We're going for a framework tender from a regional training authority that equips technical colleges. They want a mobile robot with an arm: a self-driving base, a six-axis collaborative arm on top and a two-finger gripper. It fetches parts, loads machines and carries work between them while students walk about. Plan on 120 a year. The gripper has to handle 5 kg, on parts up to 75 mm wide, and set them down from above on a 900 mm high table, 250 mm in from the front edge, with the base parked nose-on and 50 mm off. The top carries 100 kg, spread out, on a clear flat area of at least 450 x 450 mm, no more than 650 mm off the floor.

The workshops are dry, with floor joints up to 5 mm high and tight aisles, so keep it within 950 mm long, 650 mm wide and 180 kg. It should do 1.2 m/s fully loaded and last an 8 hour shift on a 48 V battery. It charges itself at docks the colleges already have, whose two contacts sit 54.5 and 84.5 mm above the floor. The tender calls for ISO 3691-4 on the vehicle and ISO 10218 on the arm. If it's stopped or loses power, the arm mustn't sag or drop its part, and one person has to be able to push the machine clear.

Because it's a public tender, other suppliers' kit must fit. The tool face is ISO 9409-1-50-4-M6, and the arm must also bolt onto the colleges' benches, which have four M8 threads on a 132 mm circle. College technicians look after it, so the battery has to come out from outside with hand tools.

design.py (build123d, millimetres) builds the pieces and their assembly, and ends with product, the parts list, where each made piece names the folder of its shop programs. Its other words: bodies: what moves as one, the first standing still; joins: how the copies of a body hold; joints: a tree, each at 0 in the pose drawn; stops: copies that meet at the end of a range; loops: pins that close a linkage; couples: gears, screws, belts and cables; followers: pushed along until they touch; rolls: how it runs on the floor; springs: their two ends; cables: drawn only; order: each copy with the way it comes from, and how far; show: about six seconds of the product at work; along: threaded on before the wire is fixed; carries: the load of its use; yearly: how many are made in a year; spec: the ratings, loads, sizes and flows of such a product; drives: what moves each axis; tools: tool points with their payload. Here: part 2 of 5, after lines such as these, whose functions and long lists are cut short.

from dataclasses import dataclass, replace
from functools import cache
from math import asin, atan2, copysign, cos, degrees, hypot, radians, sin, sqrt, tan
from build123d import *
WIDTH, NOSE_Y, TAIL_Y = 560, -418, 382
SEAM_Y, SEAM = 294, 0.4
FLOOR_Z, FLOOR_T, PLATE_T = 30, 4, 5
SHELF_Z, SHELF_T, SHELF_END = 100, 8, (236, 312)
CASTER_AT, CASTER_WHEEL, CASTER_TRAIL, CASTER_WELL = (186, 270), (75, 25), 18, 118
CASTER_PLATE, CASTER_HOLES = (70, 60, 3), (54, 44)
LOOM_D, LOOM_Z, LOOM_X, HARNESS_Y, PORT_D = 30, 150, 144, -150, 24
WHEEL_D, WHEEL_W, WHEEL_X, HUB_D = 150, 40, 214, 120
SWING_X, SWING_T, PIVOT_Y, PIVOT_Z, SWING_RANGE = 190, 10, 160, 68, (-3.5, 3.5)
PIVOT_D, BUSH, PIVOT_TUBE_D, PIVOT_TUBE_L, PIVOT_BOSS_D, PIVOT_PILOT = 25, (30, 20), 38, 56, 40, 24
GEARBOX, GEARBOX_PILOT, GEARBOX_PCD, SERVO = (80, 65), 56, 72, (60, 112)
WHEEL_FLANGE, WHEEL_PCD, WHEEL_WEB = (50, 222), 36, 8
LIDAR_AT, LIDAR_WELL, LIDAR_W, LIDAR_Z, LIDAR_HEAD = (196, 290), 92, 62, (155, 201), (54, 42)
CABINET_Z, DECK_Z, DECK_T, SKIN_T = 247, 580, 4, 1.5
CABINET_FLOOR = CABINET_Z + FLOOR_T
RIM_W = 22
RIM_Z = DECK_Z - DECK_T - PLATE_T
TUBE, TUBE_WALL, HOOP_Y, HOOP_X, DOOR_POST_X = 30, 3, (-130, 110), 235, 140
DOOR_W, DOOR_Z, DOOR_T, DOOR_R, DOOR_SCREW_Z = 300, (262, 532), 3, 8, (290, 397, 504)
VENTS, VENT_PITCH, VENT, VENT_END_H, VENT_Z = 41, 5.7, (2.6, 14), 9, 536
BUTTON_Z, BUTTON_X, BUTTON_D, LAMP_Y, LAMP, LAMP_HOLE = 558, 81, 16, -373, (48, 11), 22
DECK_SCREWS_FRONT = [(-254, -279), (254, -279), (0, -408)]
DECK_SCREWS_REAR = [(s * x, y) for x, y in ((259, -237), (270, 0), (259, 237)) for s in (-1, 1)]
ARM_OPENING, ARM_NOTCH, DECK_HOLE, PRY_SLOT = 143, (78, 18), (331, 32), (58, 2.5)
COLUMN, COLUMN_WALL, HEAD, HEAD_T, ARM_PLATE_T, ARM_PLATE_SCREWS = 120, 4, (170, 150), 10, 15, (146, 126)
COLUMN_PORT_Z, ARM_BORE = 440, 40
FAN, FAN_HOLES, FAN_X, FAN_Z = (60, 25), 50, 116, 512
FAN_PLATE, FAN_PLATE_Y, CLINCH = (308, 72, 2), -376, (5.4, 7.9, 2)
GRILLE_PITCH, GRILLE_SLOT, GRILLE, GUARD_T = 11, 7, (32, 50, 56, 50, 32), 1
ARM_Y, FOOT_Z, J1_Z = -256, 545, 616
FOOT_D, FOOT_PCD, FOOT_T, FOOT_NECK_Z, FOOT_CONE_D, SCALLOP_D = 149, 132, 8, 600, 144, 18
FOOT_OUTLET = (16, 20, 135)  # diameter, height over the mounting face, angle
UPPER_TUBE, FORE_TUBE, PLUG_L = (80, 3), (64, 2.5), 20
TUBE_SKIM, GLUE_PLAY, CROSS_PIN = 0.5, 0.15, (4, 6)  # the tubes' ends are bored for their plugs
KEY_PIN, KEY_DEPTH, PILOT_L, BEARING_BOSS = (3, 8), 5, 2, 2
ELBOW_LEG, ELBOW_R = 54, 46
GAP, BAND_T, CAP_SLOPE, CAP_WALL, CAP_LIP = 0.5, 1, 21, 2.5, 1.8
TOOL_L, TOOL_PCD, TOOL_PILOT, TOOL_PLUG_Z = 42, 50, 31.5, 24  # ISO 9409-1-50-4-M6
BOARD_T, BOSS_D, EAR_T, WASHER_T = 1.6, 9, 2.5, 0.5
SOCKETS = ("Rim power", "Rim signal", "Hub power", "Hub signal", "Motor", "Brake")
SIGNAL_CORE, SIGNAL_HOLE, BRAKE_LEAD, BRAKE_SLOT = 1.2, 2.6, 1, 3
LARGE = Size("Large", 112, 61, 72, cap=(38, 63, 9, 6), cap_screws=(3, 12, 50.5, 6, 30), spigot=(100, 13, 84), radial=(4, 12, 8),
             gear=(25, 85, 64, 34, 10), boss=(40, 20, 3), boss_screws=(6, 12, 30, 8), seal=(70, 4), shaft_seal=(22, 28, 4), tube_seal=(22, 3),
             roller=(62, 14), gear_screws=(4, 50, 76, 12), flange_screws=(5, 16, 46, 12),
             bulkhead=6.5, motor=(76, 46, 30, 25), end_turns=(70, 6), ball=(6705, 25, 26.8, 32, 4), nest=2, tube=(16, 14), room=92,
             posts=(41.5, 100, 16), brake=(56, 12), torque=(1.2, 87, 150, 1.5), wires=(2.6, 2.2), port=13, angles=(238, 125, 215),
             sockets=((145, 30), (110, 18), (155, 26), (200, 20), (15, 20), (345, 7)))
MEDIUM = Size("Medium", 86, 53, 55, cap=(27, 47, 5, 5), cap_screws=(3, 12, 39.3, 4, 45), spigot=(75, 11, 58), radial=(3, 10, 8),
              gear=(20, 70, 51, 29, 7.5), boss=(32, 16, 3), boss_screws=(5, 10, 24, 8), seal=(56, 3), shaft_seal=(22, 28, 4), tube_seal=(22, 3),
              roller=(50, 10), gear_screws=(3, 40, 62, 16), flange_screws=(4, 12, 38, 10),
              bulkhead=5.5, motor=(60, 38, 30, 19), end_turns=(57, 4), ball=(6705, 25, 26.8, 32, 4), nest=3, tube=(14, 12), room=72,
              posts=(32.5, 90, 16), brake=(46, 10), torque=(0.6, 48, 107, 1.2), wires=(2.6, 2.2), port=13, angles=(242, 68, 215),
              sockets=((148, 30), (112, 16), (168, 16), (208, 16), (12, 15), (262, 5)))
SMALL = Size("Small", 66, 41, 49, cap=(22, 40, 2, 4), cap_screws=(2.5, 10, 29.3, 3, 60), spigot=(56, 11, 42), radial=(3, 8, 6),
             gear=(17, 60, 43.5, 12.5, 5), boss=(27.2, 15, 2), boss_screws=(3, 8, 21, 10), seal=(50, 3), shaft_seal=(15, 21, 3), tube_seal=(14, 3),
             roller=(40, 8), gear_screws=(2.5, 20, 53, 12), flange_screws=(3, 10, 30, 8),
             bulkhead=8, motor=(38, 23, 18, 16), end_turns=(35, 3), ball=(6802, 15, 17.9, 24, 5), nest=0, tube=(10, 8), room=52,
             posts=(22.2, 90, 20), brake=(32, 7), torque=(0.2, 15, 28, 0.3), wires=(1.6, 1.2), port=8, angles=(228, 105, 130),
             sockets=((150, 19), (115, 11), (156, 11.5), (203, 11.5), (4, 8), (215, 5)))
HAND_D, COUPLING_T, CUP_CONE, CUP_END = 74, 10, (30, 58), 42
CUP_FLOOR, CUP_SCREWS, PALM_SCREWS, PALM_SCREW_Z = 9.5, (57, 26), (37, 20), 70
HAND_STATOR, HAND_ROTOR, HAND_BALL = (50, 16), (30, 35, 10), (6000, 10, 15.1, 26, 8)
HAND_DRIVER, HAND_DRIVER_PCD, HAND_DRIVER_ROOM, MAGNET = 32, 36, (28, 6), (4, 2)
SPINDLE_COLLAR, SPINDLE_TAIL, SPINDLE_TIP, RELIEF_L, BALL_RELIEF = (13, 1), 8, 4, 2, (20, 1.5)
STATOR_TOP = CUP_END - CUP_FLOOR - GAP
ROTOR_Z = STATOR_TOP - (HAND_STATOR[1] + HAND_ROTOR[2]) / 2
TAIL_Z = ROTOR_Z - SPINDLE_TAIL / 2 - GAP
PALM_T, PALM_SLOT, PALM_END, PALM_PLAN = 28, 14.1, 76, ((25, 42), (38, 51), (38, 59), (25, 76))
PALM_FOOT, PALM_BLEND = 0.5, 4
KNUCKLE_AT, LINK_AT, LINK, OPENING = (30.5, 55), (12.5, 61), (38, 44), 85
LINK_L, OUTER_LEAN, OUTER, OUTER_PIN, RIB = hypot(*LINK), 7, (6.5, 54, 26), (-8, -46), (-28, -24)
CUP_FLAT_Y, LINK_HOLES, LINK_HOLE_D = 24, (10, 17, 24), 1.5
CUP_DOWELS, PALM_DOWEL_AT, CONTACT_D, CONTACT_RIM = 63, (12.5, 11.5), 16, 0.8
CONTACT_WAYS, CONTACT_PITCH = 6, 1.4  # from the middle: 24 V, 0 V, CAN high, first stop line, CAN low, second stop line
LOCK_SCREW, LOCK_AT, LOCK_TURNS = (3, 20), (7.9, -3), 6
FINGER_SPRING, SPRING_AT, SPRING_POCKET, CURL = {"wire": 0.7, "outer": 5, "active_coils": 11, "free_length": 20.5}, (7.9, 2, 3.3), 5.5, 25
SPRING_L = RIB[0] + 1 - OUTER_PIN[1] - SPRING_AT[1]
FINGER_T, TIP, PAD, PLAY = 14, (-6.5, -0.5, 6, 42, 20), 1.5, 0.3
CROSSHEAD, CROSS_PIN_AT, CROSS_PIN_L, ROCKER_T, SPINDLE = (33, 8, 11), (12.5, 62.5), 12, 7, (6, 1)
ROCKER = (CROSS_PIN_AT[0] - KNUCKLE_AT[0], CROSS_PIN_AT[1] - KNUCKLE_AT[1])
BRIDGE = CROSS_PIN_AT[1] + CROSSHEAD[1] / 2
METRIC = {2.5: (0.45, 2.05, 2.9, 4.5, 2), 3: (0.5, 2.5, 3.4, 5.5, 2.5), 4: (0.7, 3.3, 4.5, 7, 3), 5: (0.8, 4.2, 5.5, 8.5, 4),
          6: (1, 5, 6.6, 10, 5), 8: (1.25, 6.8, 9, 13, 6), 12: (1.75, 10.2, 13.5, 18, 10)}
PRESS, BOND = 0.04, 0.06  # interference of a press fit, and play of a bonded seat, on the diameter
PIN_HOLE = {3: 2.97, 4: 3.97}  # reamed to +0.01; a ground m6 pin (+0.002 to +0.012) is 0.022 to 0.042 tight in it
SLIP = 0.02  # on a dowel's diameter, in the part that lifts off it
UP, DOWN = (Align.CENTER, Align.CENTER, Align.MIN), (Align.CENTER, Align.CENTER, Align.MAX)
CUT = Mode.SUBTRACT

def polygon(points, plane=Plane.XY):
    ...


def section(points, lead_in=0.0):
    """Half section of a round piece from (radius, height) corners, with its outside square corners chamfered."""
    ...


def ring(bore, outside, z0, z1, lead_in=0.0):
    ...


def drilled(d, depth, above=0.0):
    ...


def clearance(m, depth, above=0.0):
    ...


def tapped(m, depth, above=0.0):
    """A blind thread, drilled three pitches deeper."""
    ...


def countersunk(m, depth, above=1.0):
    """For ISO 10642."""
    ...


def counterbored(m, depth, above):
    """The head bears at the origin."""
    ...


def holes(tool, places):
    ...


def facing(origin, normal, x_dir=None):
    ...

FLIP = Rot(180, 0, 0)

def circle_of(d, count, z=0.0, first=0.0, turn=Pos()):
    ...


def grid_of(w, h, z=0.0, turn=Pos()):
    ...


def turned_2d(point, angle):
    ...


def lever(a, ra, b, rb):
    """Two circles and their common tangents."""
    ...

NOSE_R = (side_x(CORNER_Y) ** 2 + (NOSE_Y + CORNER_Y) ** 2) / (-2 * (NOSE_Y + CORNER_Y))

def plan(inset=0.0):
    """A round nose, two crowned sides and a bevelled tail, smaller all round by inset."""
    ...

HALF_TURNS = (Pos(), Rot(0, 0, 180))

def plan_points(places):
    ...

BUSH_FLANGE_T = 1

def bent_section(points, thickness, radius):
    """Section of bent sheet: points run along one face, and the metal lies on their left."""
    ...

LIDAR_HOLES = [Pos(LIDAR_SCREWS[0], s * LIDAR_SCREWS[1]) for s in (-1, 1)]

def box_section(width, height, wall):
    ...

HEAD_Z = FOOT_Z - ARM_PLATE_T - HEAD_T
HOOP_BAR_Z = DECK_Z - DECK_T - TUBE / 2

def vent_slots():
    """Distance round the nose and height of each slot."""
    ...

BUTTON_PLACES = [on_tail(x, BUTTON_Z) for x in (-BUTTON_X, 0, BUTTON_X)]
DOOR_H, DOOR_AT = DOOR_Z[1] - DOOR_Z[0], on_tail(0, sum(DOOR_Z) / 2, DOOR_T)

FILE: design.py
def make_cabinet_skin():
    with BuildPart() as p:
        with BuildSketch(Plane.XY.offset(CABINET_Z)):
            add(plan())
            add(plan(SKIN_T), mode=CUT)
        extrude(amount=DECK_Z - CABINET_Z)
        for run, height in vent_slots():
            with Locations(Pos(0, NOSE_Y + NOSE_R, VENT_Z) * Rot(0, 0, degrees(run / NOSE_R)) * Pos(0, -NOSE_R)):
                Box(VENT[0], 10, height, mode=CUT)
        with BuildSketch(Plane(DOOR_AT)):
            RectangleRounded(DOOR_W, DOOR_H, DOOR_R)
        extrude(amount=2 * DOOR_T, mode=CUT)
        holes(drilled(BUTTON_D + 0.2, SKIN_T), BUTTON_PLACES)
    return p.part


DOOR_SCREWS = [Pos(s * DOOR_POST_X, z - sum(DOOR_Z) / 2, DOOR_T) for s in (-1, 1) for z in DOOR_SCREW_Z]


def make_door():
    with BuildPart() as p:
        with BuildSketch():
            RectangleRounded(DOOR_W - 2 * SEAM, DOOR_H - 2 * SEAM, DOOR_R - SEAM)
        extrude(amount=DOOR_T)
        holes(countersunk(3, DOOR_T), DOOR_SCREWS)
    return p.part


def make_rim():
    with BuildPart() as p:
        with BuildSketch():
            add(plan(SKIN_T))
            add(plan(SKIN_T + RIM_W), mode=CUT)
            with Locations(DECK_SCREWS_FRONT + DECK_SCREWS_REAR):
                Circle(4 / 2, mode=CUT)
        extrude(amount=PLATE_T)
    return p.part


def make_door_post():
    with BuildPart() as p:
        extrude(box_section(TUBE, TUBE, TUBE_WALL), RIM_Z - CABINET_FLOOR)
        holes(drilled(3, TUBE_WALL), [facing((0, TUBE / 2, z - CABINET_FLOOR), (0, 1, 0)) for z in DOOR_SCREW_Z])
    return p.part


def make_hoop_leg():
    with BuildPart() as p:
        extrude(box_section(TUBE, TUBE, TUBE_WALL), HOOP_BAR_Z - TUBE / 2 - CABINET_FLOOR)
    return p.part


def make_hoop_bar():
    with BuildPart() as p:
        extrude(box_section(TUBE, TUBE, TUBE_WALL), HOOP_X + TUBE / 2, both=True)
    return p.part


def make_column():
    with BuildPart() as p:
        extrude(box_section(COLUMN, COLUMN, COLUMN_WALL), HEAD_Z - CABINET_FLOOR)
        holes(drilled(PORT_D, COLUMN_WALL), [facing((0, COLUMN / 2, COLUMN_PORT_Z - CABINET_FLOOR), (0, 1, 0))])
    return p.part


def make_column_head():
    with BuildPart() as p:
        with BuildSketch():
            RectangleRounded(*HEAD, 12)
            Circle(ARM_BORE / 2, mode=CUT)
            with GridLocations(*ARM_PLATE_SCREWS, 2, 2):
                Circle(8 / 2, mode=CUT)
        extrude(amount=HEAD_T)
    return p.part


FOOT_DOWELS = circle_of(FOOT_PCD - 6, 2, first=25)


def make_arm_plate():
    with BuildPart() as p:
        with BuildSketch():
            RectangleRounded(*HEAD, 12)
            Circle(ARM_BORE / 2, mode=CUT)
        extrude(amount=-ARM_PLATE_T)
        holes(clearance(8, ARM_PLATE_T), grid_of(*ARM_PLATE_SCREWS))
        holes(drilled(8, ARM_PLATE_T), circle_of(FOOT_PCD, 4) + FOOT_DOWELS)
    return p.part


FAN_SCREWS = [Pos(s * FAN_X) * at for s in (-1, 1) for at in grid_of(FAN_HOLES, FAN_HOLES)]


def grille():
    """Slots too narrow for a finger."""
    with BuildSketch() as s:
        for k, length in enumerate(GRILLE):
            with Locations(((k - len(GRILLE) // 2) * GRILLE_PITCH, 0)):
                SlotOverall(length, GRILLE_SLOT, rotation=90)
    return s.sketch


def fan_plate_outline():
    """Plan of the room between the fan plate's web and the skin."""
    with BuildSketch() as s:
        with Locations((0, NOSE_Y + NOSE_R - FAN_PLATE_Y)):
            Circle(NOSE_R - SKIN_T)
        Rectangle(FAN_PLATE[0] - 4 * FAN_PLATE[2], 100, align=(Align.CENTER, Align.MAX), mode=Mode.INTERSECT)
    return s.sketch


FAN_LIP = sqrt((NOSE_R - SKIN_T) ** 2 - (FAN_PLATE[0] / 2) ** 2) - (NOSE_Y + NOSE_R - FAN_PLATE_Y)


def make_fan_plate():
    """A tray that is welded to the skin round the vent slots, so that all the fans' air leaves by them. The fans stand on z = 0."""
    width, height, thick = FAN_PLATE
    with BuildPart() as p:
        extrude(Plane.YZ * bent_section([(height / 2, -50), (height / 2, 0), (-height / 2, 0), (-height / 2, -50)], thick, thick), width, both=True)
        extrude(Plane.XZ * fan_plate_outline(), height, both=True, mode=Mode.INTERSECT)
        extrude(Plane.XZ * bent_section([(width / 2, -FAN_LIP), (width / 2, 0), (-width / 2, 0), (-width / 2, -FAN_LIP)], thick, thick), height / 2 - 2 * thick, both=True)
        holes(drilled(FAN[0] - 4, thick), [Pos(s * FAN_X) for s in (-1, 1)])
        holes(drilled(CLINCH[0], thick), FAN_SCREWS)
    return p.part


def deck_half(way):
    """The deck parts across the arm's axis, so that it goes on round the foot."""
    with BuildSketch() as s:
        add(plan(SKIN_T + SEAM))
        with Locations((0, ARM_Y + way * (500 + SEAM / 2))):
            Rectangle(1000, 1000, mode=Mode.INTERSECT)
        with Locations((0, ARM_Y)):
            Circle(ARM_OPENING / 2, mode=CUT)
    return s.sketch


def make_front_deck():
    with BuildPart() as p:
        extrude(deck_half(-1), DECK_T)
        holes(drilled(LAMP_HOLE + 0.3, DECK_T), [Pos(0, LAMP_Y, DECK_T)])
        holes(countersunk(4, DECK_T), [Pos(x, y, DECK_T) for x, y in DECK_SCREWS_FRONT])
    return p.part


def make_rear_deck():
    with BuildPart() as p:
        with BuildSketch():
            add(deck_half(1))
            with Locations((0, ARM_Y + ARM_NOTCH[0] - 6)):
                SlotCenterToCenter(12, ARM_NOTCH[1], rotation=90, mode=CUT)
            with Locations((0, DECK_HOLE[0])):
                Circle(DECK_HOLE[1] / 2, mode=CUT)
            with GridLocations(WIDTH, 0, 2, 1):
                Rectangle(2 * (SKIN_T + PRY_SLOT[1]), PRY_SLOT[0], mode=CUT)
        extrude(amount=DECK_T)
        holes(countersunk(4, DECK_T), [Pos(x, y, DECK_T) for x, y in DECK_SCREWS_REAR])
    return p.part


# ======================================================================================================================
# Arm. A socket takes a spigot; a joint's output face lies at z = 0, and the face that the spigot stands on and the socket's mouth a gap below it.
# ======================================================================================================================
def radial_places(j, radius=None):
    """The radial screws of a socket, sunk a little under the band."""
    count = j.radial[2]
    return [Rot(0, 0, (k + 0.5) * 360 / count) * facing((radius or j.neck - BAND_T - 0.3, 0, j.radial_z), (1, 0, 0)) for k in range(count)]


KEY_SLOT = KEY_PIN[0] + 0.04


def key_place(j):
    """A pin in each spigot enters a slot under the socket's band, so that the two go together at one angle only."""
    return facing((j.spigot[0] / 2, 0, j.radial_z), (1, 0, 0))


def key_slot_z(j):
    return j.radial_z - KEY_PIN[0] / 2 - 0.5


def cut_socket(j, at):
    d, length, _ = j.spigot
    bore = [(0, 0), (d / 2 + 0.5, 0), (d / 2 + 0.5, -GAP), (d / 2, -GAP - 0.5), (d / 2, -length), (0, -length)]
    revolve(at * section(bore), Axis(at), mode=CUT)
    revolve(at * ring(2 * (j.neck - BAND_T), j.d + 16, GAP - length, 0), Axis(at), mode=CUT)
    holes(countersunk(j.radial[0], j.neck - d / 2), [at * place for place in radial_places(j)])
    extrude(at * Pos(0, 0, key_slot_z(j)) * polygon([(x, y * KEY_SLOT / 2) for x, y in ((d / 2 - 1, -1), (j.r, -1), (j.r, 1), (d / 2 - 1, 1))]),
            -key_slot_z(j), dir=Plane(at).z_dir, mode=CUT)


def tap_spigot(j, blind=False):
    (d, _, bore), (m, length, _) = j.spigot, j.radial
    depth = length - (j.neck - BAND_T - 0.3 - d / 2) + 2 * METRIC[m][0]
    holes(tapped(m, depth, 1) if blind else drilled(m, (d - bore) / 2 + 1, 1), radial_places(j, d / 2))
    holes(drilled(KEY_PIN[0], KEY_DEPTH, 1), [key_place(j)])


def make_band(j):
    with BuildPart() as p:
        revolve(ring(2 * (j.neck - BAND_T), 2 * j.neck, GAP - j.spigot[1], -GAP), Axis.Z)
    return p.part


def branch_socket(j):
    return facing((j.branch, 0, j.cross), (1, 0, 0), (0, 0, 1))


def seam_plane(j, lift=0.0):
    return Plane(Pos(0, 0, j.rim + lift) * Rot(0, -CAP_SLOPE, 0))


def cap_screw_places(j, lift=0.0):
    _, _, radius, count, first = j.cap_screws
    return [Pos(x, y, j.rim + lift + x * tan(radians(CAP_SLOPE))) for x, y in plan_points(circle_of(2 * radius, count, first=first))]


def post_places(j, z):
    return circle_of(2 * j.posts[0], 3, z, j.posts[1])


def gear_screw_places(j, z):
    return circle_of(j.gear_screws[2], j.gear_screws[3], z, 180 / j.gear_screws[3], FLIP)


def flange_screw_places(j, z):
    return circle_of(j.flange_screws[2], j.flange_screws[3], z, 0, FLIP)


def boss_screw_places(j, z):
    return circle_of(j.boss_screws[2], j.boss_screws[3], z)


def gear_dowel_place(j, z):
    """Clocks the flange to the output bearing."""
    return circle_of(j.flange_screws[2], 1, z, 180 / j.flange_screws[3])


@cache
def housing_form(j):
    """Barrel and branch with their blend, longer than the housing at all three ends."""
    with BuildPart() as p:
        with Locations((0, 0, -10)):
            Cylinder(j.r, j.cross + j.d, rotation=(0, 0, 180), align=UP)
        with Locations(facing((0, 0, j.cross), (1, 0, 0), (0, 0, -1))):
            Cylinder(j.neck, j.branch + 10, align=UP)
        fillet([e for e in p.edges() if e.geom_type not in (GeomType.LINE, GeomType.CIRCLE)], j.d / 22)
    return p.part


@cache
def branch_room(j):
    """The cored passage from the branch to the room under the cap; it leaves a wall round gear and motor."""
    with BuildPart() as p:
        with Locations(facing((0.45 * j.r, 0, j.cross), (1, 0, 0), (0, 0, -1))):
            Cylinder(j.spigot[0] / 2 - 3, j.branch, align=UP)
        Cylinder(j.gear[1] / 2 + 4.5, j.gear_z + 4, rotation=(0, 0, 180), align=UP, mode=CUT)
        Cylinder(j.wall, j.ledge_z + 3, rotation=(0, 0, 180), align=UP, mode=CUT)
    return p.part


def housing_bores(j):
    """Diameter, bottom and top of each bore, from the output face to the cap."""
    return [(j.gear[1], 0, j.gear_z), (j.shaft_seal[1], j.gear_z, j.seat_z), (j.ball[3] - 0.01, j.seat_z, j.front_z), (j.end_turns[0], j.front_z, j.stack_z),
            (j.motor[0], j.stack_z, j.ledge_z), (j.room, j.ledge_z, j.cross + j.d)]


def make_housing(j):
    bores = [(d / 2, z) for d, *span in housing_bores(j) for z in span]
    with BuildPart() as p:
        add(housing_form(j))
        split(bisect_by=Plane.XY)
        split(bisect_by=seam_plane(j), keep=Keep.BOTTOM)
        split(bisect_by=Plane.YZ.offset(j.branch - GAP), keep=Keep.BOTTOM)
        revolve(Rot(0, 0, 180) * section([(0, 0), (bores[0][0] + 0.5, 0), (bores[0][0], 0.5), *bores[1:], (0, bores[-1][1])]), Axis.Z, mode=CUT)
        if j.front_z > j.motor_z:  # the front bearing stands in a boss, inside the end turns
            revolve(ring(j.ball[3] + 2 * BEARING_BOSS, j.end_turns[0], j.motor_z, j.front_z), Axis.Z, mode=CUT)
        add(branch_room(j), mode=CUT)
        cut_socket(j, branch_socket(j))
        holes(tapped(j.gear_screws[0], j.head_z + j.gear_screws[1] - j.gear_z + 1.2), gear_screw_places(j, j.gear_z))
        holes(tapped(2.5, 6), post_places(j, j.ledge_z))
        holes(tapped(j.cap_screws[0], j.cap_screws[1] - cap_seat(j) + 0.8, 2), cap_screw_places(j))
    return p.part


def cap_seat(j):
    return j.cap_screws[1] / 2


def cap_form(j, wall=0.0):
    """From the slanted seam to the tilted crown, with a lip, a drafted side and a round edge."""
    _, _, tilt, edge = j.cap
    side, top = j.r - j.d / 56 - wall, j.crown - wall
    if wall:
        rows = [(j.r - wall, j.rim - wall, CAP_SLOPE), (side - 0.4, top - edge / 3, tilt), (side - edge / 2, top, tilt)]
    else:
        rows = [(j.r + GAP, j.rim, CAP_SLOPE), (j.r + GAP, j.rim + CAP_LIP, CAP_SLOPE), (j.r - GAP / 2, j.rim + CAP_LIP + 0.6, CAP_SLOPE)]
        rows += [(side - edge * (1 - cos(a)), top - 0.6 * edge * (1 - sin(a)), tilt) for a in map(radians, (0, 30, 60, 90))]
    return [(Pos(0, 0, z) * Rot(0, -lean, 0)) * Face(Wire([Edge.make_ellipse(r / cos(radians(lean)), r)])) for r, z, lean in rows]


def make_cap(j):
    m, (_, _, tilt, edge) = j.cap_screws[0], j.cap
    with BuildPart() as room:
        loft(cap_form(j, CAP_WALL), ruled=True)
        with Locations(cap_screw_places(j)):
            Cylinder(BOSS_D / 2, j.d, mode=CUT)
    with BuildPart() as p:
        loft(cap_form(j), ruled=True)
        with BuildSketch(Plane(Pos(0, 0, j.crown) * Rot(0, -tilt, 0))):  # a raised round panel inside the screws
            Circle(j.cap_screws[2] - BOSS_D / 2)
        extrude(amount=edge / 6, taper=60)
        add(room.part, mode=CUT)
        Cylinder(j.room / 2 + 0.4, j.brake_z + GAP, align=UP, mode=CUT)
        holes(counterbored(m, 10, 40), cap_screw_places(j, cap_seat(j)))
        for at in cap_screw_places(j, cap_seat(j)) if j.d < 80 else []:  # the wrists' pockets open to the side
            with Locations(at * Rot(0, 0, degrees(atan2(at.position.Y, at.position.X)))):
                Box(BOSS_D, METRIC[m][3] + 0.4, j.r, align=(Align.MIN, Align.CENTER, Align.MIN), mode=CUT)
    return p.part


def pilot_end(j):
    return j.cup_z - PILOT_L - GAP


def make_output_flange(j):
    """Solid between its spigot and the screw pocket. Its pilot is centred in the output bearing."""
    (d, length, _), (collar, top), race, pilot = j.spigot, j.seal, j.roller[0], j.boss[1] / 2 - 0.015
    bore, pocket, end = j.tube_seat / 2, (j.flange_screws[2] + 2.5 * j.flange_screws[0]) / 2, pilot_end(j)
    with BuildPart() as p:
        revolve(section([(bore, -2), (pocket - 1, -2), (pocket, -3), (pocket, -length), (d / 2 - 0.05, -length), (d / 2 - 0.05, -GAP), (collar / 2, -GAP),
                         (collar / 2, top - GAP), (race / 2 - 1, top - GAP), (race / 2 - 1, top), (pilot, top), (pilot, end), (bore, end)], 0.4), Axis.Z)
        holes(clearance(j.flange_screws[0], top + 2), flange_screw_places(j, -2))
        holes(drilled(KEY_PIN[0], KEY_PIN[1] / 2), gear_dowel_place(j, top))
        tap_spigot(j, blind=True)
    return p.part


def make_cable_tube(j):
    """One end is pressed into the output flange, and the output encoder onto the other; both stop on a shoulder. Between them only a seal's lip touches it."""
    (outside, bore), seat = j.tube, (j.tube_seat + PRESS) / 2
    low, high = pilot_end(j), j.ring_z + 2.5
    with BuildPart() as p:
        revolve(section([(bore / 2, -2), (seat - 0.2, -2), (seat, -1.5), (seat, low), (outside / 2, low), (outside / 2, high), (seat, high), (seat, high + 1.5),
                         (seat - 0.2, high + 2), (bore / 2, high + 2)]), Axis.Z)
    return p.part


def make_rotor_shaft(j):
    """From the wave generator's end: the seal's journal, a bearing, the rotor against a collar, a bearing, and brake and encoder."""
    bore, seat, rotor, journal = j.tube[0] / 2 + 0.4, (j.ball[1] + 0.01) / 2, (j.motor[2] - BOND) / 2, (j.shaft_seal[0] + 0.01) / 2
    nose, end, shoulder = (j.shaft_seal[0] - 1 + PRESS) / 2, (j.ball[1] - 1 + PRESS) / 2, j.ball[1] / 2 + 0.8
    front = [(journal, j.gear_z - 1, j.seat_z), (seat, j.seat_z, j.front_z)] if journal < seat else [(seat, j.gear_z - 1, j.front_z)]
    steps = [(nose, j.shaft_z, j.gear_z - 1), *front, (shoulder, j.front_z, j.front_z + 1), (rotor + 1.5, j.front_z + 1, j.front_z + 2),
             (rotor, j.front_z + 2, j.rear_z - 1), (shoulder, j.rear_z - 1, j.rear_z), (seat, j.rear_z, j.brake_z), (end, j.brake_z, j.ring_z + 2)]
    with BuildPart() as p:
        revolve(section([(bore, j.shaft_z), *[(r, z) for r, *span in steps for z in span], (bore, j.ring_z + 2)], 0.3), Axis.Z)
    return p.part


def lead_radius(j):
    return j.brake[0] / 2 + j.lead_slot / 2


def rim_slot(radius, angle, width):
    """Open to the rim, so that a lead is laid in with its plug on."""
    with BuildSketch() as s:
        with Locations(Rot(0, 0, angle)):
            SlotCenterPoint((radius + 10, 0), (radius, 0), width)
    return s.sketch


def make_bearing_plate(j):
    outside, seat, washer = j.room / 2 - 0.02, j.ball[3] / 2 + 0.01, j.ball[4] + WASHER_T - j.nest
    boss = [(seat + 2.5, -j.nest), (seat + 2.5, 0)] if j.nest else []
    with BuildPart() as p:
        revolve(section([(seat, -j.nest), *boss, (outside, 0), (outside, j.plate_t), (seat - 1.5, j.plate_t), (seat - 1.5, washer), (seat, washer)], 0.4), Axis.Z)
        holes(clearance(2.5, j.plate_t), post_places(j, j.plate_t))
        extrude(rim_slot(lead_radius(j), j.angles[0], j.lead_slot), j.plate_t, mode=CUT)
    return p.part


def lead_hole(j, name):
    """Where the lead of that socket comes up through the board."""
    if name in ("Motor", "Brake"):
        angle, width = (j.angles[0], j.lead_slot) if name == "Motor" else (j.angles[1], BRAKE_SLOT)
        return turned_2d((j.board_r - width / 2 - 0.5, 0), angle)
    return (j.notch if name.startswith("Rim") else 0, 0)


def socket_at(j, name):
    """The mouth of a socket on top of the board; its body lies along +x."""
    direction, distance = j.sockets[SOCKETS.index(name)]
    return Pos(*lead_hole(j, name)) * Rot(0, 0, direction) * Pos(distance, 0)


def heavy_sockets(j):
    """Pins and their pitch of the XT30 and MR30 sockets, which are soldered through the board."""
    return {LARGE: {"Rim power": (2, 5), "Hub power": (2, 5), "Motor": (3, 3.5)}, MEDIUM: {"Rim power": (2, 5), "Motor": (3, 3.5)}}.get(j, {})


PIN_ROW, PIN_D = 13.65, 1.9  # behind the mouths of these sockets


def board_plan(j):
    with BuildSketch() as s:
        Circle(j.board_r)
        with Locations((0, 0), (j.notch, 0)):
            Circle(j.port / 2, mode=CUT)
        add(rim_slot(j.notch, 0, BRAKE_SLOT), mode=CUT)
        for name, angle, width in zip(SOCKETS[4:], j.angles, (j.lead_slot, BRAKE_SLOT)):
            add(rim_slot(hypot(*lead_hole(j, name)), angle, width), mode=CUT)
        with Locations(plan_points(cap_screw_places(j))):
            Circle(BOSS_D / 2 + 0.8, mode=CUT)
    return s.sketch


def make_driver_board(j):
    with BuildPart() as p:
        extrude(board_plan(j), BOARD_T)
        holes(drilled(2.7, BOARD_T), post_places(j, BOARD_T))
        for name, (count, pitch) in heavy_sockets(j).items():
            holes(drilled(PIN_D, BOARD_T), [socket_at(j, name) * Pos(PIN_ROW, (k - (count - 1) / 2) * pitch, BOARD_T) for k in range(count)])
    return p.part


def make_foot():
    """The mounting face, at z = 0, has four M8 on a 132 circle and two 8 mm dowels. On a bench the wires leave by the outlet in the side."""
    j, top, neck = LARGE, J1_Z - FOOT_Z, FOOT_NECK_Z - FOOT_Z
    room = j.spigot[0] / 2 - 4
    with BuildPart() as p:
        revolve(section([(room + 8, 0), (FOOT_D / 2, 0), (FOOT_D / 2, FOOT_T), (FOOT_CONE_D / 2, FOOT_T), (j.neck, neck), (j.neck, top - GAP),
                         (room, top - GAP), (room, neck - 10), (room + 8, 20)]), Axis.Z)
        cut_socket(j, Pos(0, 0, top) * Rot(0, 0, 180))
        with BuildSketch(Plane.XY.offset(FOOT_T)):
            with PolarLocations(FOOT_PCD / 2 + 10, 4):
                SlotCenterToCenter(20, SCALLOP_D)
        extrude(amount=neck, mode=CUT)
        holes(clearance(8, FOOT_T), circle_of(FOOT_PCD, 4, FOOT_T))
        holes(drilled(8.05, 9), [at * FLIP for at in FOOT_DOWELS])
        holes(drilled(FOOT_OUTLET[0], 30), [Rot(0, 0, FOOT_OUTLET[2]) * facing((FOOT_D / 2, 0, FOOT_OUTLET[1]), (1, 0, 0))])
    return p.part


def plug_seat(tube):
    return tube[0] - 2 * tube[1] + TUBE_SKIM


def cross_pin_place(collar, tube):
    """On the outside of the tube, seen from its end flange. The pin clocks the bond and backs it up."""
    return Rot(0, 0, collar[2]) * facing((tube[0] / 2, 0, collar[1] - GAP + PLUG_L / 2), (1, 0, 0))


def make_tube_flange(j, collar, tube):
    """Spigot below, a bright cone or collar, and a plug that is bonded and pinned into the link tube."""
    (d, length, bore), (across, height, _), outside = j.spigot, collar, tube[0]
    plug, top = (plug_seat(tube) - GLUE_PLAY) / 2, height - GAP
    throat = min(plug - 4, bore / 2)
    cone = [(across / 2, 1.5), (outside / 2, top)] if height > 2 else [(across / 2, top)]
    inside = [(throat, top - 4), (bore / 2, -GAP)] if throat < bore / 2 else []
    with BuildPart() as p:
        revolve(section([(bore / 2, GAP - length), (d / 2 - 0.02, GAP - length), (d / 2 - 0.02, -GAP), (across / 2, -GAP), *cone, (plug, top),
                         (plug, top + PLUG_L), (throat, top + PLUG_L), *inside], 0.5), Axis.Z)
        tap_spigot(j)
        holes(drilled(CROSS_PIN[0], outside / 2 - throat + 1), [cross_pin_place(collar, tube)])
    return p.part


def make_link_tube(tube, length, angle):
    r, bore, seat, depth = tube[0] / 2, tube[0] / 2 - tube[1], plug_seat(tube) / 2, PLUG_L + 1
    end = [(bore, depth), (seat, depth), (seat, 0.5), (seat + 0.5, 0), (r, 0)]
    with BuildPart() as p:
        revolve(section(end + [(x, length - z) for x, z in end[::-1]]), Axis.Z)
        holes(drilled(CROSS_PIN[0], tube[1] + 1), [Rot(0, 0, angle) * facing((r, 0, z), (1, 0, 0)) for z in (PLUG_L / 2, length - PLUG_L / 2)])
    return p.part


ELBOW_SOCKETS = (facing((ELBOW_LEG, 0, 0), (1, 0, 0), (0, 0, 1)), facing((0, ELBOW_LEG, 0), (0, 1, 0), (0, 0, 1)))


def elbow_form(radius, leg):
    """A quarter bend between the +x and +y axes."""
    with BuildPart() as p:
        with BuildSketch(Plane.YZ.offset(ELBOW_R)) as s:
            Circle(radius)
        revolve(axis=Axis((ELBOW_R, ELBOW_R, 0), (0, 0, -1)), revolution_arc=90)
        extrude(s.sketch, leg - ELBOW_R, dir=(1, 0, 0))
        extrude(s.sketch.rotate(Axis((ELBOW_R, ELBOW_R, 0), (0, 0, -1)), 90), leg - ELBOW_R, dir=(0, 1, 0))
    return p.part


def make_elbow():
    with BuildPart() as p:
        add(elbow_form(MEDIUM.neck, ELBOW_LEG - GAP))
        add(elbow_form(MEDIUM.spigot[0] / 2 - 3, ELBOW_LEG), mode=CUT)
        for at in ELBOW_SOCKETS:
            cut_socket(MEDIUM, at)
    return p.part


TOOL_PLUG_AT = facing((-SMALL.neck, 0, -TOOL_PLUG_Z), (-1, 0, 0))


def make_tool_flange():
    """The face is ISO 9409-1-50-4-M6."""
    j = SMALL
    with BuildPart() as p:
        revolve(section([(22, -GAP), (j.neck, -GAP), (j.neck, 1 - TOOL_L), (j.neck - 1, -TOOL_L), (TOOL_PILOT / 2 + 0.5, -TOOL_L), (TOOL_PILOT / 2, 0.5 - TOOL_L),
                         (TOOL_PILOT / 2, 6 - TOOL_L), (CONTACT_D / 2 + 1.7, 6 - TOOL_L), (CONTACT_D / 2 + 1.7, 6 + CONTACT_RIM - TOOL_L),
                         (CONTACT_D / 2, 6 + CONTACT_RIM - TOOL_L), (CONTACT_D / 2, 12 - TOOL_L), (22, 12 - TOOL_L)]), Axis.Z)
        cut_socket(j, Pos())
        holes(tapped(6, 8), circle_of(TOOL_PCD, 4, -TOOL_L, 45, FLIP))
        holes(drilled(6, 7), circle_of(TOOL_PCD, 1, -TOOL_L, 0, FLIP))
        holes(drilled(8, 12, 1), [TOOL_PLUG_AT])
    return p.part


# ======================================================================================================================
# Gripper. z runs from the tool face to the fingertips, and the fingers open along x. Flat links are drawn about a pivot.
# ======================================================================================================================
CUP_SCREW_Z = 28
PALM_DOWELS = [turn * Pos(*PALM_DOWEL_AT, CUP_END) for turn in HALF_TURNS]

def make_coupling():
    """The gripper's driver is screwed over its pocket."""
    room, floor = HAND_DRIVER_ROOM[0] / 2, COUPLING_T - HAND_DRIVER_ROOM[1]
    with BuildPart() as p:
        revolve(section([(CONTACT_D / 2, -4), (TOOL_PILOT / 2 - 0.02, -4), (TOOL_PILOT / 2 - 0.02, 0), (HAND_D / 2, 0), (HAND_D / 2, COUPLING_T),
                         (room, COUPLING_T), (room, floor), (CONTACT_D / 2, floor)], 0.5), Axis.Z)
        holes(tapped(2.5, 5.5), circle_of(HAND_DRIVER_PCD, 4, COUPLING_T))
        holes(counterbored(6, 4, 7), circle_of(TOOL_PCD, 4, COUPLING_T - 6.5, 45))
        holes(drilled(6, COUPLING_T), circle_of(TOOL_PCD, 1, COUPLING_T))
        holes(drilled(4, COUPLING_T), grid_of(*CUP_SCREWS[::-1], COUPLING_T))
        holes(drilled(3, 4), circle_of(CUP_DOWELS, 2, COUPLING_T, 90))
    return p.part


def make_motor_cup():
    """The stator is bonded in against a shoulder. The bearing lies in the floor, between a lip and the palm."""
    floor, bore, seat, lip = CUP_END - CUP_FLOOR, HAND_STATOR[0] / 2, HAND_BALL[3] / 2 + 0.005, CUP_END - HAND_BALL[4]
    with BuildPart() as p:
        revolve(section([(bore, COUPLING_T), (HAND_D / 2, COUPLING_T), (HAND_D / 2, CUP_CONE[0]), (CUP_CONE[1] / 2, CUP_END), (seat, CUP_END), (seat, lip),
                         (seat - 2, lip), (seat - 2, floor), (bore - 1, floor), (bore - 1, STATOR_TOP), (bore, STATOR_TOP)], 0.4), Axis.Z)
        for s in (-1, 1):
            extrude(polygon([(s * CUP_FLAT_Y, CUP_END), (s * (CUP_FLAT_Y + 20), CUP_END - 20), (s * (CUP_FLAT_Y + 20), CUP_END)], Plane.YZ), HAND_D, both=True, mode=CUT)
        holes(drilled(3 + SLIP, 5), circle_of(CUP_DOWELS, 2, COUPLING_T, 90, FLIP))
        holes(drilled(3, KEY_DEPTH), PALM_DOWELS)
        holes(counterbored(4, CUP_SCREW_Z, CUP_END), grid_of(*CUP_SCREWS[::-1], CUP_SCREW_Z))
        holes(drilled(3, CUP_FLOOR), grid_of(*PALM_SCREWS, CUP_END))
    return p.part


def make_palm():
    with BuildPart() as p:
        with BuildSketch(Plane.XZ) as s:
            Polygon(*PALM_PLAN, *[(-x, z) for x, z in PALM_PLAN[::-1]], align=None)
            fillet(s.vertices().filter_by_position(Axis.Y, CUP_END + 1, PALM_END), 6)
            with Locations(*[(side * x, z) for x, z in (KNUCKLE_AT, LINK_AT) for side in (-1, 1)]):
                Circle(PIN_HOLE[4] / 2, mode=CUT)
        extrude(amount=PALM_T / 2 + PALM_BLEND, both=True)
        with BuildSketch(Plane.YZ):  # both sides run out onto the cup in a blend
            with Locations((0, CUP_END + PALM_FOOT + PALM_END / 2)), GridLocations(2 * PALM_T, 0, 2, 1):
                RectangleRounded(PALM_T, PALM_END, PALM_BLEND)
        extrude(amount=HAND_D, both=True, mode=CUT)
        Box(100, PALM_SLOT, BRIDGE, align=UP, mode=CUT)
        holes(drilled(*BALL_RELIEF), [Pos(0, 0, CUP_END) * FLIP])
        holes(counterbored(3, PALM_SCREW_Z, PALM_END), grid_of(*PALM_SCREWS, PALM_SCREW_Z))
        holes(drilled(3 + SLIP, 0, 4), PALM_DOWELS)
        holes(drilled(6, PALM_END - BRIDGE), [Pos(0, 0, PALM_END)])
    return p.part


# Thread, its start at the relief, and its free end.
SPINDLE_THREADS = [(SPINDLE_TAIL, ROTOR_Z, TAIL_Z), (SPINDLE[0], CUP_END + SPINDLE_COLLAR[1] + RELIEF_L, BRIDGE - 0.2)]


def relief_d(m):
    return m - 1.4 * METRIC[m][0]


def spindle_section():
    steps = [(SPINDLE_TAIL, TAIL_Z, ROTOR_Z + RELIEF_L), (HAND_BALL[1] + 0.01, ROTOR_Z + RELIEF_L, CUP_END), (SPINDLE_COLLAR[0], CUP_END, CUP_END + SPINDLE_COLLAR[1]),
             (SPINDLE[0], CUP_END + SPINDLE_COLLAR[1], BRIDGE - 0.2), (SPINDLE_TIP - RUN, BRIDGE - 0.2, PALM_END - 1)]
    return section([(0, TAIL_Z), *[(d / 2, z) for d, *span in steps for z in span], (0, PALM_END - 1)], 0.3)


def make_hand_spindle():
    """A nut on its tail draws rotor hub and bearing against the collar. The encoder's magnet lies in the end of the tail."""
    with BuildPart() as p:
        revolve(spindle_section(), Axis.Z)
        for m, start, end in SPINDLE_THREADS:
            revolve(ring(relief_d(m), m + 1, start, start + copysign(RELIEF_L, start - end)), Axis.Z, mode=CUT)
        holes(drilled(MAGNET[0] + 0.1, MAGNET[1]), [Pos(0, 0, TAIL_Z) * FLIP])
    return p.part


def make_rotor_hub():
    """The rotor is bonded on against its rim; its nose bears on the bearing's inner ring."""
    bore, seat, nose, top = (HAND_BALL[1] + 0.01 - PRESS) / 2, (HAND_ROTOR[0] - BOND) / 2, SPINDLE_COLLAR[0] / 2 + GAP, ROTOR_Z + HAND_ROTOR[2]
    with BuildPart() as p:
        revolve(section([(bore, ROTOR_Z), (seat, ROTOR_Z), (seat, top), (seat + 1.5, top), (seat + 1.5, top + 2), (nose, top + 2),
                         (nose, CUP_END - HAND_BALL[4]), (bore, CUP_END - HAND_BALL[4])], 0.3), Axis.Z)
    return p.part


def make_crosshead():
    length, height, middle = CROSSHEAD
    with BuildPart() as p:
        with BuildSketch():
            Rectangle(length, FINGER_T)
            with GridLocations(2 * length - middle, 0, 2, 1):
                RectangleRounded(2 * (length - middle), ROCKER_T + 2 * PLAY, 2.2, mode=CUT)
            Circle(SPINDLE[0] / 2, mode=CUT)
        extrude(amount=height / 2, both=True)
        holes(drilled(PIN_HOLE[3], FINGER_T), [facing((s * CROSS_PIN_AT[0], FINGER_T / 2, 0), (0, 1, 0)) for s in (-1, 1)])
    return p.part


OUTER_HINGE = Pos(*LINK) * Rot(0, 0, -OUTER_LEAN) * Pos(*OUTER_PIN)  # from the knuckle's pivot, with y along the outer link
SPRING_SEAT = facing(SPRING_AT, (0, 1, 0))  # from that hinge
LOCK_TIP = facing((LOCK_AT[0], RIB[0] - OUTER_PIN[1], LOCK_AT[1]), (0, -1, 0))
CHANNEL_FLOOR = 4 + PLAY
FINGER_SPAN = (KNUCKLE_AT[0] - LINK_AT[0], KNUCKLE_AT[1] - LINK_AT[1])
RUN = 0.05  # a pin's running play


def make_knuckle():
    """A toe beyond the hinge seats the spring; the horn beside it stops the outer link's back, and carries the lock screw."""
    way, half, back = Vector(*ROCKER).normalized(), (FINGER_T - PLAY) / 2, CHANNEL_FLOOR - OUTER_PIN[0]
    hinge_at = plan_points([OUTER_HINGE])[0]
    with BuildPart() as p:
        extrude(lever((0, 0), 6.5, hinge_at, 5), half, both=True)
        extrude(OUTER_HINGE * polygon([(0, -5), (10, -5), (back - 0.7, -2), (back - 0.7, 5), (0, 5)]), half, both=True)
        extrude(OUTER_HINGE * polygon([(-8, 4), (back - 0.7, -2), (back, 7), (back, 11), (5.5, 11)]), half, dir=(0, 0, -1))
        extrude(lever((0, 0), 6.5, tuple(way * 20)[:2], 3.6), ROCKER_T / 2, both=True)
        with BuildSketch():
            Circle((4 + RUN) / 2)
            with Locations(hinge_at):
                Circle((3 + RUN) / 2)
            SlotCenterPoint(tuple(way * 18.8)[:2], tuple(way * 20)[:2], 3 + RUN)
        extrude(amount=FINGER_T, both=True, mode=CUT)
        holes(drilled(SPRING_POCKET, 0, 5), [OUTER_HINGE * SPRING_SEAT])
        holes(drilled(LOCK_SCREW[0], 0, 2 * LOCK_SCREW[1]), [OUTER_HINGE * LOCK_TIP])
    return p.part


def channel_pockets():
    """On either side of the outer link's rib, in its y and z."""
    with BuildSketch(Plane.YZ.offset(CHANNEL_FLOOR)) as s:
        with Locations((RIB[0] - 22, 0), (RIB[1] + 22, 0)):
            RectangleRounded(44, FINGER_T + PLAY, 3.2)
    return s.sketch


def make_outer_link():
    """A ribbed channel, drawn about the finger's pivot with its back along y."""
    half, length, width = OUTER
    with BuildPart() as p:
        with BuildSketch() as s:
            with Locations((0, (half - length) / 2)):
                RectangleRounded(2 * half, length + half, 4)
            add(lever(OUTER_PIN, 5.5, (-1, OUTER_PIN[1]), 7))
            fillet(s.vertices().sort_by_distance((-half, OUTER_PIN[1] + 6))[0], 3.2)
            with Locations((0, 0), OUTER_PIN):
                Circle(PIN_HOLE[3] / 2, mode=CUT)
        extrude(amount=width / 2, both=True)
        extrude(channel_pockets(), 40, dir=(-1, 0, 0), mode=CUT)
        holes(drilled(SPRING_POCKET, 0, SPRING_L), [Pos(*OUTER_PIN) * SPRING_SEAT])
    return p.part


LINK_R, LINK_BAR, LINK_WEB, LINK_TAPER = 4.5, 5, (27, 44), (36, 43)


def inner_link_plan():
    """Wide enough to straddle the palm, then narrow enough to hold the finger."""
    palm, finger, end = PALM_T / 2 + PLAY, (FINGER_T + PLAY) / 2, LINK_L + LINK_R
    half = [(-LINK_R, palm), (-LINK_R, palm + LINK_BAR), (LINK_TAPER[0], palm + LINK_BAR), (LINK_TAPER[1], OUTER[2] / 2), (end, OUTER[2] / 2),
            (end, finger), (LINK_WEB[1], finger)]
    with BuildSketch(Plane.YZ) as s:
        Polygon((LINK_WEB[0], palm), *half, *[(y, -z) for y, z in half[::-1]], (LINK_WEB[0], -palm), align=None)
        fillet([v for v in s.vertices() if v.X in (*LINK_WEB, LINK_TAPER[1])], 3.2)
    return s.sketch


def make_inner_link():
    with BuildPart() as p:
        extrude(inner_link_plan(), LINK_R, both=True)
        with BuildSketch():
            with Locations((0, LINK_L / 2)):
                SlotCenterToCenter(LINK_L, 2 * LINK_R, rotation=90)
            Circle((4 + RUN) / 2, mode=CUT)
            with Locations((0, LINK_L)):
                Circle(PIN_HOLE[3] / 2, mode=CUT)
            with Locations(*[(0, y) for y in LINK_HOLES]):
                Circle(LINK_HOLE_D / 2, mode=CUT)
        extrude(amount=PALM_T, both=True, mode=Mode.INTERSECT)
    return p.part


def make_finger():
    """Drawn about the inner link's pivot."""
    face, back, start, end, width = TIP
    with BuildPart() as p:
        with BuildSketch() as s:
            add(lever((0, 0), LINK_R, FINGER_SPAN, 4))
            Polygon((-LINK_R, 0), (8, 0), (8, 12), (back, 20), (back, end), (face, end), (face, start), align=None)
            fillet([s.vertices().sort_by_distance(corner)[0] for corner in ((8, 2), (back, 20))], 3.2)
            with Locations((0, 0), FINGER_SPAN):
                Circle((3 + RUN) / 2, mode=CUT)
        extrude(amount=FINGER_T / 2, both=True)
        with Locations(((face + back) / 2, (start + end) / 2)):
            Box(back - face, end - start, width)
    return p.part


def make_finger_pad():
    with BuildPart() as p:
        with BuildSketch():
            RectangleRounded(TIP[3] - TIP[2], TIP[4], 2)
        extrude(amount=PAD)
    return p.part


# ======================================================================================================================
# Bought parts, to their outside sizes
# ======================================================================================================================
def make_round(sketch):
    with BuildPart() as p:
        revolve(sketch, Axis.Z)
    return p.part


def make_screw(standard, m, length):
    head, key = METRIC[m][3] / 2, METRIC[m][4]
    shank = [(0, -length), (0.4 * m, -length), (m / 2, 0.1 * m - length)]
    if standard == "ISO10642":
        outline, top, key = shank + [(m / 2, -0.62 * m), (1.12 * m, 0), (0, 0)], 0, 0.63 * m
    elif standard == "ISO4026":
        outline, top, key = shank + [(m / 2, 0), (0, 0)], 0, m / 2
    else:
        outline, top = shank + [(m / 2, 0), (head, 0), (head, 0.9 * m), (head - 0.1 * m, m), (0, m)], m
    with BuildPart() as p:
        revolve(section(outline), Axis.Z)
        with BuildSketch(Plane.XY.offset(top)):
            RegularPolygon(key / 2, 6, major_radius=False)
        extrude(amount=-0.45 * m, mode=CUT)
    return p.part


def make_thin_nut(m):
    with BuildPart() as p:
        with BuildSketch():
            RegularPolygon(METRIC[m][3] / 2, 6, major_radius=False)
            Circle(m / 2, mode=CUT)
        extrude(amount=m / 2)
    return p.part


def make_dowel(d, length):
    return make_round(ring(0, d, 0, length, 0.3))


def make_ball_ring(ball, outer):
    # The row of balls is drawn as a ridge in the outer ring
    _, bore, inner, outside, width = ball
    race, back = (inner / 2 + 0.04, outside / 2) if outer else (inner / 2, bore / 2)
    return make_round(section([(back, 0), (race, 0), (race, width / 2 - 1.5), (race - 0.6, width / 2), (race, width / 2 + 1.5), (race, width), (back, width)], 0.3))


def bus_pitch(wire):
    return wire + 0.6


def make_cable_bush(j, wire):
    # It grips the bus in the board, so that no twist reaches a plug. The slit by which it goes over the wires is left out
    with BuildPart() as p:
        with BuildSketch(Plane.XY.offset(-GAP)):
            Circle(1.03 * j.port / 2)
            for k, d in enumerate((wire, wire, SIGNAL_HOLE)):
                with Locations((0, (k - 1) * bus_pitch(wire))):
                    Circle(d / 2, mode=CUT)
        extrude(amount=BOARD_T + 2 * GAP)
    return p.part


def make_wave_washer(j):
    # Drawn flat, at its fitted height
    return make_round(ring(j.ball[3] - 4, j.ball[3] - 0.4, 0, WASHER_T))


def roller_race(j, play):
    radius, middle = j.roller[0] / 2 + play, j.seal[1] + j.roller[1] / 2
    return [(radius, j.seal[1]), (radius, middle - 1.5), (radius + 1.5, middle), (radius, middle + 1.5), (radius, j.cup_z)]


def roller_threads(j):
    """Thread, depth and places of the blind holes in the inner ring: for the flexspline on one face, and for the flange on the other."""
    (m, length, *_), (flange_m, flange_l, *_) = j.boss_screws, j.flange_screws
    return [(m, length - j.boss[2] + m / 3, boss_screw_places(j, j.cup_z)), (flange_m, flange_l - j.seal[1], flange_screw_places(j, j.seal[1]))]


def make_roller_inner(j):
    """Its spigot centres the flexspline."""
    pilot, neck = j.boss[1] / 2, j.tube[0] / 2 + 0.2
    with BuildPart() as p:
        revolve(section([(pilot, j.seal[1]), *roller_race(j, 0), (pilot - 0.005, j.cup_z), (pilot - 0.005, j.cup_z + PILOT_L), (neck, j.cup_z + PILOT_L),
                         (neck, j.cup_z - PILOT_L), (pilot, j.cup_z - PILOT_L)]), Axis.Z)
        for m, depth, places in roller_threads(j):
            holes(drilled(m, depth), places)
        holes(drilled(KEY_PIN[0] + SLIP, 0, KEY_DEPTH), gear_dowel_place(j, j.seal[1]))
    return p.part


def make_roller_outer(j):
    """Its skirt reaches round the flexspline's cup to the circular spline."""
    skirt_r, top = j.gear[2] / 2 + 1, j.spline_z
    with BuildPart() as p:
        revolve(section([*roller_race(j, 0.04), (skirt_r, j.cup_z), (skirt_r, top), (j.gear[1] / 2, top), (j.gear[1] / 2, j.seal[1])]), Axis.Z)
        holes(counterbored(j.gear_screws[0], top, 10), gear_screw_places(j, j.head_z))
    return p.part


def make_circular_spline(j):
    with BuildPart() as p:
        revolve(ring(j.gear[2] + 0.2, j.gear[1], j.spline_z, j.gear_z, 0.4), Axis.Z)
        holes(clearance(j.gear_screws[0], j.gear[4]), gear_screw_places(j, j.spline_z))
    return p.part


def make_flexspline(j):
    # Its teeth are left out
    pitch, hub, bore, top = j.gear[2] / 2, j.boss[0] / 2, j.boss[1] / 2, j.cup_z + j.boss[2]
    with BuildPart() as p:
        revolve(section([(bore, j.cup_z), (hub, j.cup_z), (hub, j.cup_z + 1), (pitch, j.cup_z + 1), (pitch, j.gear_z - 1), (pitch - 0.8, j.gear_z - 1),
                         (pitch - 0.8, j.cup_z + 1.6), (hub, j.cup_z + 1.6), (hub, top), (bore, top)]), Axis.Z)
        holes(clearance(j.boss_screws[0], j.boss[2]), boss_screw_places(j, top))
    return p.part


def make_wave_generator(j):
    """Its plug is bored for the rotor shaft, and its hub for the seal that runs on the cable tube."""
    bore, seat, outside = (j.shaft_seal[0] - 1) / 2, j.tube_seal[0] / 2, j.gear[2] / 2 - 0.9
    inside = [(bore, j.shaft_z), (seat, j.shaft_z)] if seat > bore else []
    return make_round(section([(seat, j.hub_z), (seat + 3, j.hub_z), (seat + 3, j.spline_z), (outside, j.spline_z), (outside, j.gear_z - 1), (bore, j.gear_z - 1), *inside], 0.3))


def make_stator(j):
    """The stack stops on a shoulder; the end turns hang below it."""
    bore, outside, turns, top = (j.motor[1] + 1) / 2, (j.motor[0] - BOND) / 2, j.end_turns[0] / 2 - 0.5, j.motor_z + j.motor[3]
    return make_round(section([(bore, j.motor_z + GAP), (turns, j.motor_z + GAP), (turns, j.stack_z), (outside, j.stack_z), (outside, top), (bore, top)], 0.4))


def make_rotor(j):
    return make_round(ring(j.motor[2], j.motor[1], j.front_z + 2, j.rear_z - 1, 0.3))


def brake_disc(j, play):
    hub, disc = j.ball[1] / 2 + 2.5 + play, j.brake[0] / 2 - 3 + play
    return [(hub, j.brake_z + 2 - play), (disc, j.brake_z + 2 - play), (disc, j.brake_z + 3.2 + play), (hub, j.brake_z + 3.2 + play)]


def make_brake_body(j):
    bore, top = j.ball[1] / 2 + 2.7, j.brake_z + j.brake[1]
    with BuildPart() as p:
        revolve(section([(bore, j.brake_z), *brake_disc(j, 0.2), (bore, top), (j.brake[0] / 2, top), (j.brake[0] / 2, j.brake_z)]), Axis.Z)
        with BuildSketch(Plane.XY.offset(j.brake_z)):
            with PolarLocations(j.posts[0] / 2, 3, j.posts[1]):
                SlotCenterToCenter(j.posts[0], 6.5)
            Circle(j.brake[0] / 2 - 1, mode=CUT)
        extrude(amount=EAR_T)
        holes(clearance(2.5, EAR_T), post_places(j, j.brake_z + EAR_T))
    return p.part


def make_brake_hub(j):
    bore, hub, top = (j.ball[1] - 1) / 2, j.ball[1] / 2 + 2.5, j.ring_z
    return make_round(section([(bore, j.brake_z), (hub - 1.7, j.brake_z), (hub, j.brake_z + 1.5), *brake_disc(j, 0), (hub, top), (bore, top)]))


def encoder_d(j):
    """Outside of the motor's ring and of the output's; their magnetic tracks are the outer 5 mm."""
    return j.ball[1] + 20, j.ball[1] + 7


def make_motor_encoder(j):
    return make_round(ring(j.ball[1] - 1, encoder_d(j)[0], j.ring_z, j.ring_z + 2))


def make_output_encoder(j):
    return make_round(ring(j.tube_seat, encoder_d(j)[1], j.ring_z + 2.5, j.ring_z + 4.5))


READERS = (5, 9, 3.5), (5, 5, 1)


def reader_at(j, k):
    """Each ring has a head of its own under the board, half a millimetre over its track."""
    return Rot(0, 0, j.angles[2]) * Pos(encoder_d(j)[k] / 2 - 2 - (1 - k), 0, j.board_z)


def make_encoder_head(k):
    with BuildPart() as p:
        Box(*READERS[k], align=DOWN)
    return p.part


def make_standoff(j):
    with BuildPart() as p:
        with BuildSketch():
            RegularPolygon(4.5 / 2, 6, major_radius=False)
            Circle(2.5 / 2, mode=CUT)
        extrude(amount=j.post_l)
    return p.part


def make_stud(length):
    return make_round(ring(0, 2.5, -length, 0, 0.3))


def seals(j):
    """Bore, outside and width of each of a joint's seals."""
    return {"lip seal": (j.seal[0], j.gear[1], j.seal[1]), "shaft seal": j.shaft_seal, "tube seal": (j.tube[0], *j.tube_seal)}


def make_lip_seal(j, name="lip seal"):
    """The grease lies toward +z."""
    bore, outside, width = seals(j)[name]
    slim = min((outside - bore) / 10, 1)
    lip, heel, case = bore / 2 - 0.35 * slim, bore / 2 + 1.5 * slim, outside / 2 + 0.15 * slim
    return make_round(section([(lip, 0.6), (heel, 0), (case, 0), (case, width), (case - 1.2 * slim, width), (case - 1.2 * slim, 1.2),
                               (heel + 0.3 * slim, 1.2), (lip, 1.8)]))


def make_tool_socket():
    return make_round(section([(0, -8), (4, -8), (4, 0), (5.5, 0), (5.5, 2.5), (4, 2.5), (4, 6), (3, 6), (3, 3), (0, 3)]))


def make_gripper_contact(pins):
    """The socket in the tool flange has concentric rings, and the plug in the coupling a sprung pin for each."""
    r = (CONTACT_D + PRESS) / 2
    with BuildPart() as p:
        revolve(section([(0, -6), (r - 0.4, -6), (r, -5.6), (r, 0), (r + 1.5, 0), (r + 1.5, CONTACT_RIM), (0, CONTACT_RIM)]), Axis.Z)
        for k in range(pins):
            with Locations((CONTACT_PITCH * k, 0, CONTACT_RIM)):
                Cylinder(0.5, 1.2, align=UP)
    return p.part


def make_hand_stator():
    return make_round(ring(HAND_ROTOR[1] + 1, HAND_STATOR[0] - BOND, STATOR_TOP - HAND_STATOR[1], STATOR_TOP, 0.3))


def make_hand_rotor():
    return make_round(ring(*HAND_ROTOR[:2], ROTOR_Z, ROTOR_Z + HAND_ROTOR[2], 0.3))


def make_hand_driver():
    # The encoder chip stands on top; the parts underneath are drawn as one block
    with BuildPart() as p:
        with BuildSketch():
            RectangleRounded(HAND_DRIVER, HAND_DRIVER, 3, rotation=45)
        extrude(amount=BOARD_T)
        Box(*READERS[1][:2], BOARD_T + READERS[1][2], align=UP)
        Cylinder(HAND_DRIVER_ROOM[0] / 2 - 1, HAND_DRIVER_ROOM[1] - 2, align=DOWN)
        holes(clearance(2.5, BOARD_T), circle_of(HAND_DRIVER_PCD, 4, BOARD_T))
    return p.part


def make_gearmotor():
    """z runs outward from the mounting face."""
    with BuildPart() as p:
        Cylinder(GEARBOX[0] / 2, GEARBOX[1], align=DOWN)
        Cylinder(GEARBOX_PILOT / 2 - 0.02, SWING_T, align=UP)
        with BuildSketch(Plane.XY.offset(-GEARBOX[1])):
            RectangleRounded(SERVO[0], SERVO[0], 8)
        extrude(amount=-SERVO[1])
        revolve(section([(0, SWING_T), (22.03, SWING_T), (22.03, -6), (25.03, -6), (25.03, -20), (0, -20)]), Axis.Z, mode=CUT)
        holes(drilled(6, 12), circle_of(GEARBOX_PCD, 4, 0, 45))
    return p.part


def make_gearmotor_flange():
    face = WHEEL_FLANGE[1] - SWING_X
    with BuildPart() as p:
        revolve(section([(0, -19.97), (25, -19.97), (25, -6.03), (22, -6.03), (22, SWING_T + 1), (WHEEL_FLANGE[0] / 2, SWING_T + 1),
                         (WHEEL_FLANGE[0] / 2, face), (0, face)]), Axis.Z)
        holes(drilled(6, 11), circle_of(WHEEL_PCD, 6, face))
    return p.part


def make_tyre():
    with BuildPart() as p:
        revolve(ring(HUB_D, WHEEL_D, 0, WHEEL_W), Axis.Z)
        fillet(p.edges().filter_by(GeomType.CIRCLE).group_by(SortBy.RADIUS)[-1], 2)
    return p.part


def make_pivot_bush():
    bore, outside, flange = PIVOT_D / 2, BUSH[0] / 2 + 0.02, BUSH[0] / 2 + 2.5
    return make_round(section([(bore, -BUSH_FLANGE_T), (flange, -BUSH_FLANGE_T), (flange, 0), (outside, 0), (outside, BUSH[1]), (bore, BUSH[1])]))


CASTER_TOP = SHELF_Z - CASTER_PLATE[2]


def make_caster_plate():
    with BuildPart() as p:
        with BuildSketch(Plane.XY.offset(CASTER_TOP)):
            RectangleRounded(*CASTER_PLATE[:2], 6)
            with GridLocations(*CASTER_HOLES, 2, 2):
                Circle(METRIC[6][2] / 2, mode=CUT)
        extrude(amount=CASTER_PLATE[2])
        revolve(section([(0, CASTER_TOP), (23, CASTER_TOP), (23, CASTER_TOP - 9), (8, CASTER_TOP - 9), (8, CASTER_TOP - 15), (14, CASTER_TOP - 15),
                         (14, CASTER_TOP - 18), (0, CASTER_TOP - 18)]), Axis.Z)
    return p.part


def make_caster_fork():
    crown, axle, half = CASTER_TOP - 9.03, CASTER_WHEEL[0] / 2, CASTER_WHEEL[1] / 2 + 2.5
    with BuildPart() as p:
        revolve(ring(16.06, 46, crown - 5.94, crown), Axis.Z)
        with BuildSketch(Plane.YZ.offset(half), Plane.YZ.offset(-half - 3)):
            Polygon((-14, crown - 3), (-14, crown - 20), (CASTER_TRAIL - 8, axle - 8), (CASTER_TRAIL + 9, axle - 8), (CASTER_TRAIL + 9, axle + 8),
                    (14, crown - 3), align=None)
        extrude(amount=3)
        with Locations((0, CASTER_TRAIL, axle)):
            Cylinder(5, 2 * half + 2, rotation=(0, 90, 0))
            with Locations((half - 1.2, 0, 0), (1.2 - half, 0, 0)):
                Cylinder(8, 2.5, rotation=(0, 90, 0))
    return p.part


def make_caster_wheel():
    return make_round(ring(10.06, CASTER_WHEEL[0], -CASTER_WHEEL[1] / 2, CASTER_WHEEL[1] / 2, 2))


def make_lidar():
    """A ribbed body under a round optics head."""
    body = LIDAR_Z[1] - LIDAR_Z[0]
    with BuildPart() as p:
        with BuildSketch():
            RectangleRounded(LIDAR_W, LIDAR_W, 4)
        extrude(amount=body)
        chamfer(p.edges().group_by(Axis.Z)[-1], 1.5)
        with Locations(*[(x, s * LIDAR_W / 2, body - 4) for x in (-16, -11, -6, 6, 11, 16) for s in (-1, 1)]):
            Box(2, 3, 30, align=DOWN, mode=CUT)
        holes(drilled(4, 8), [at * FLIP for at in LIDAR_HOLES])
    return p.part


def make_lidar_head():
    d, height = LIDAR_HEAD
    return make_round(section([(0, 0), (d / 2 - 4, 0), (d / 2, height - 8), (d / 2, height - 2), (d / 2 - 2, height), (0, height)]))
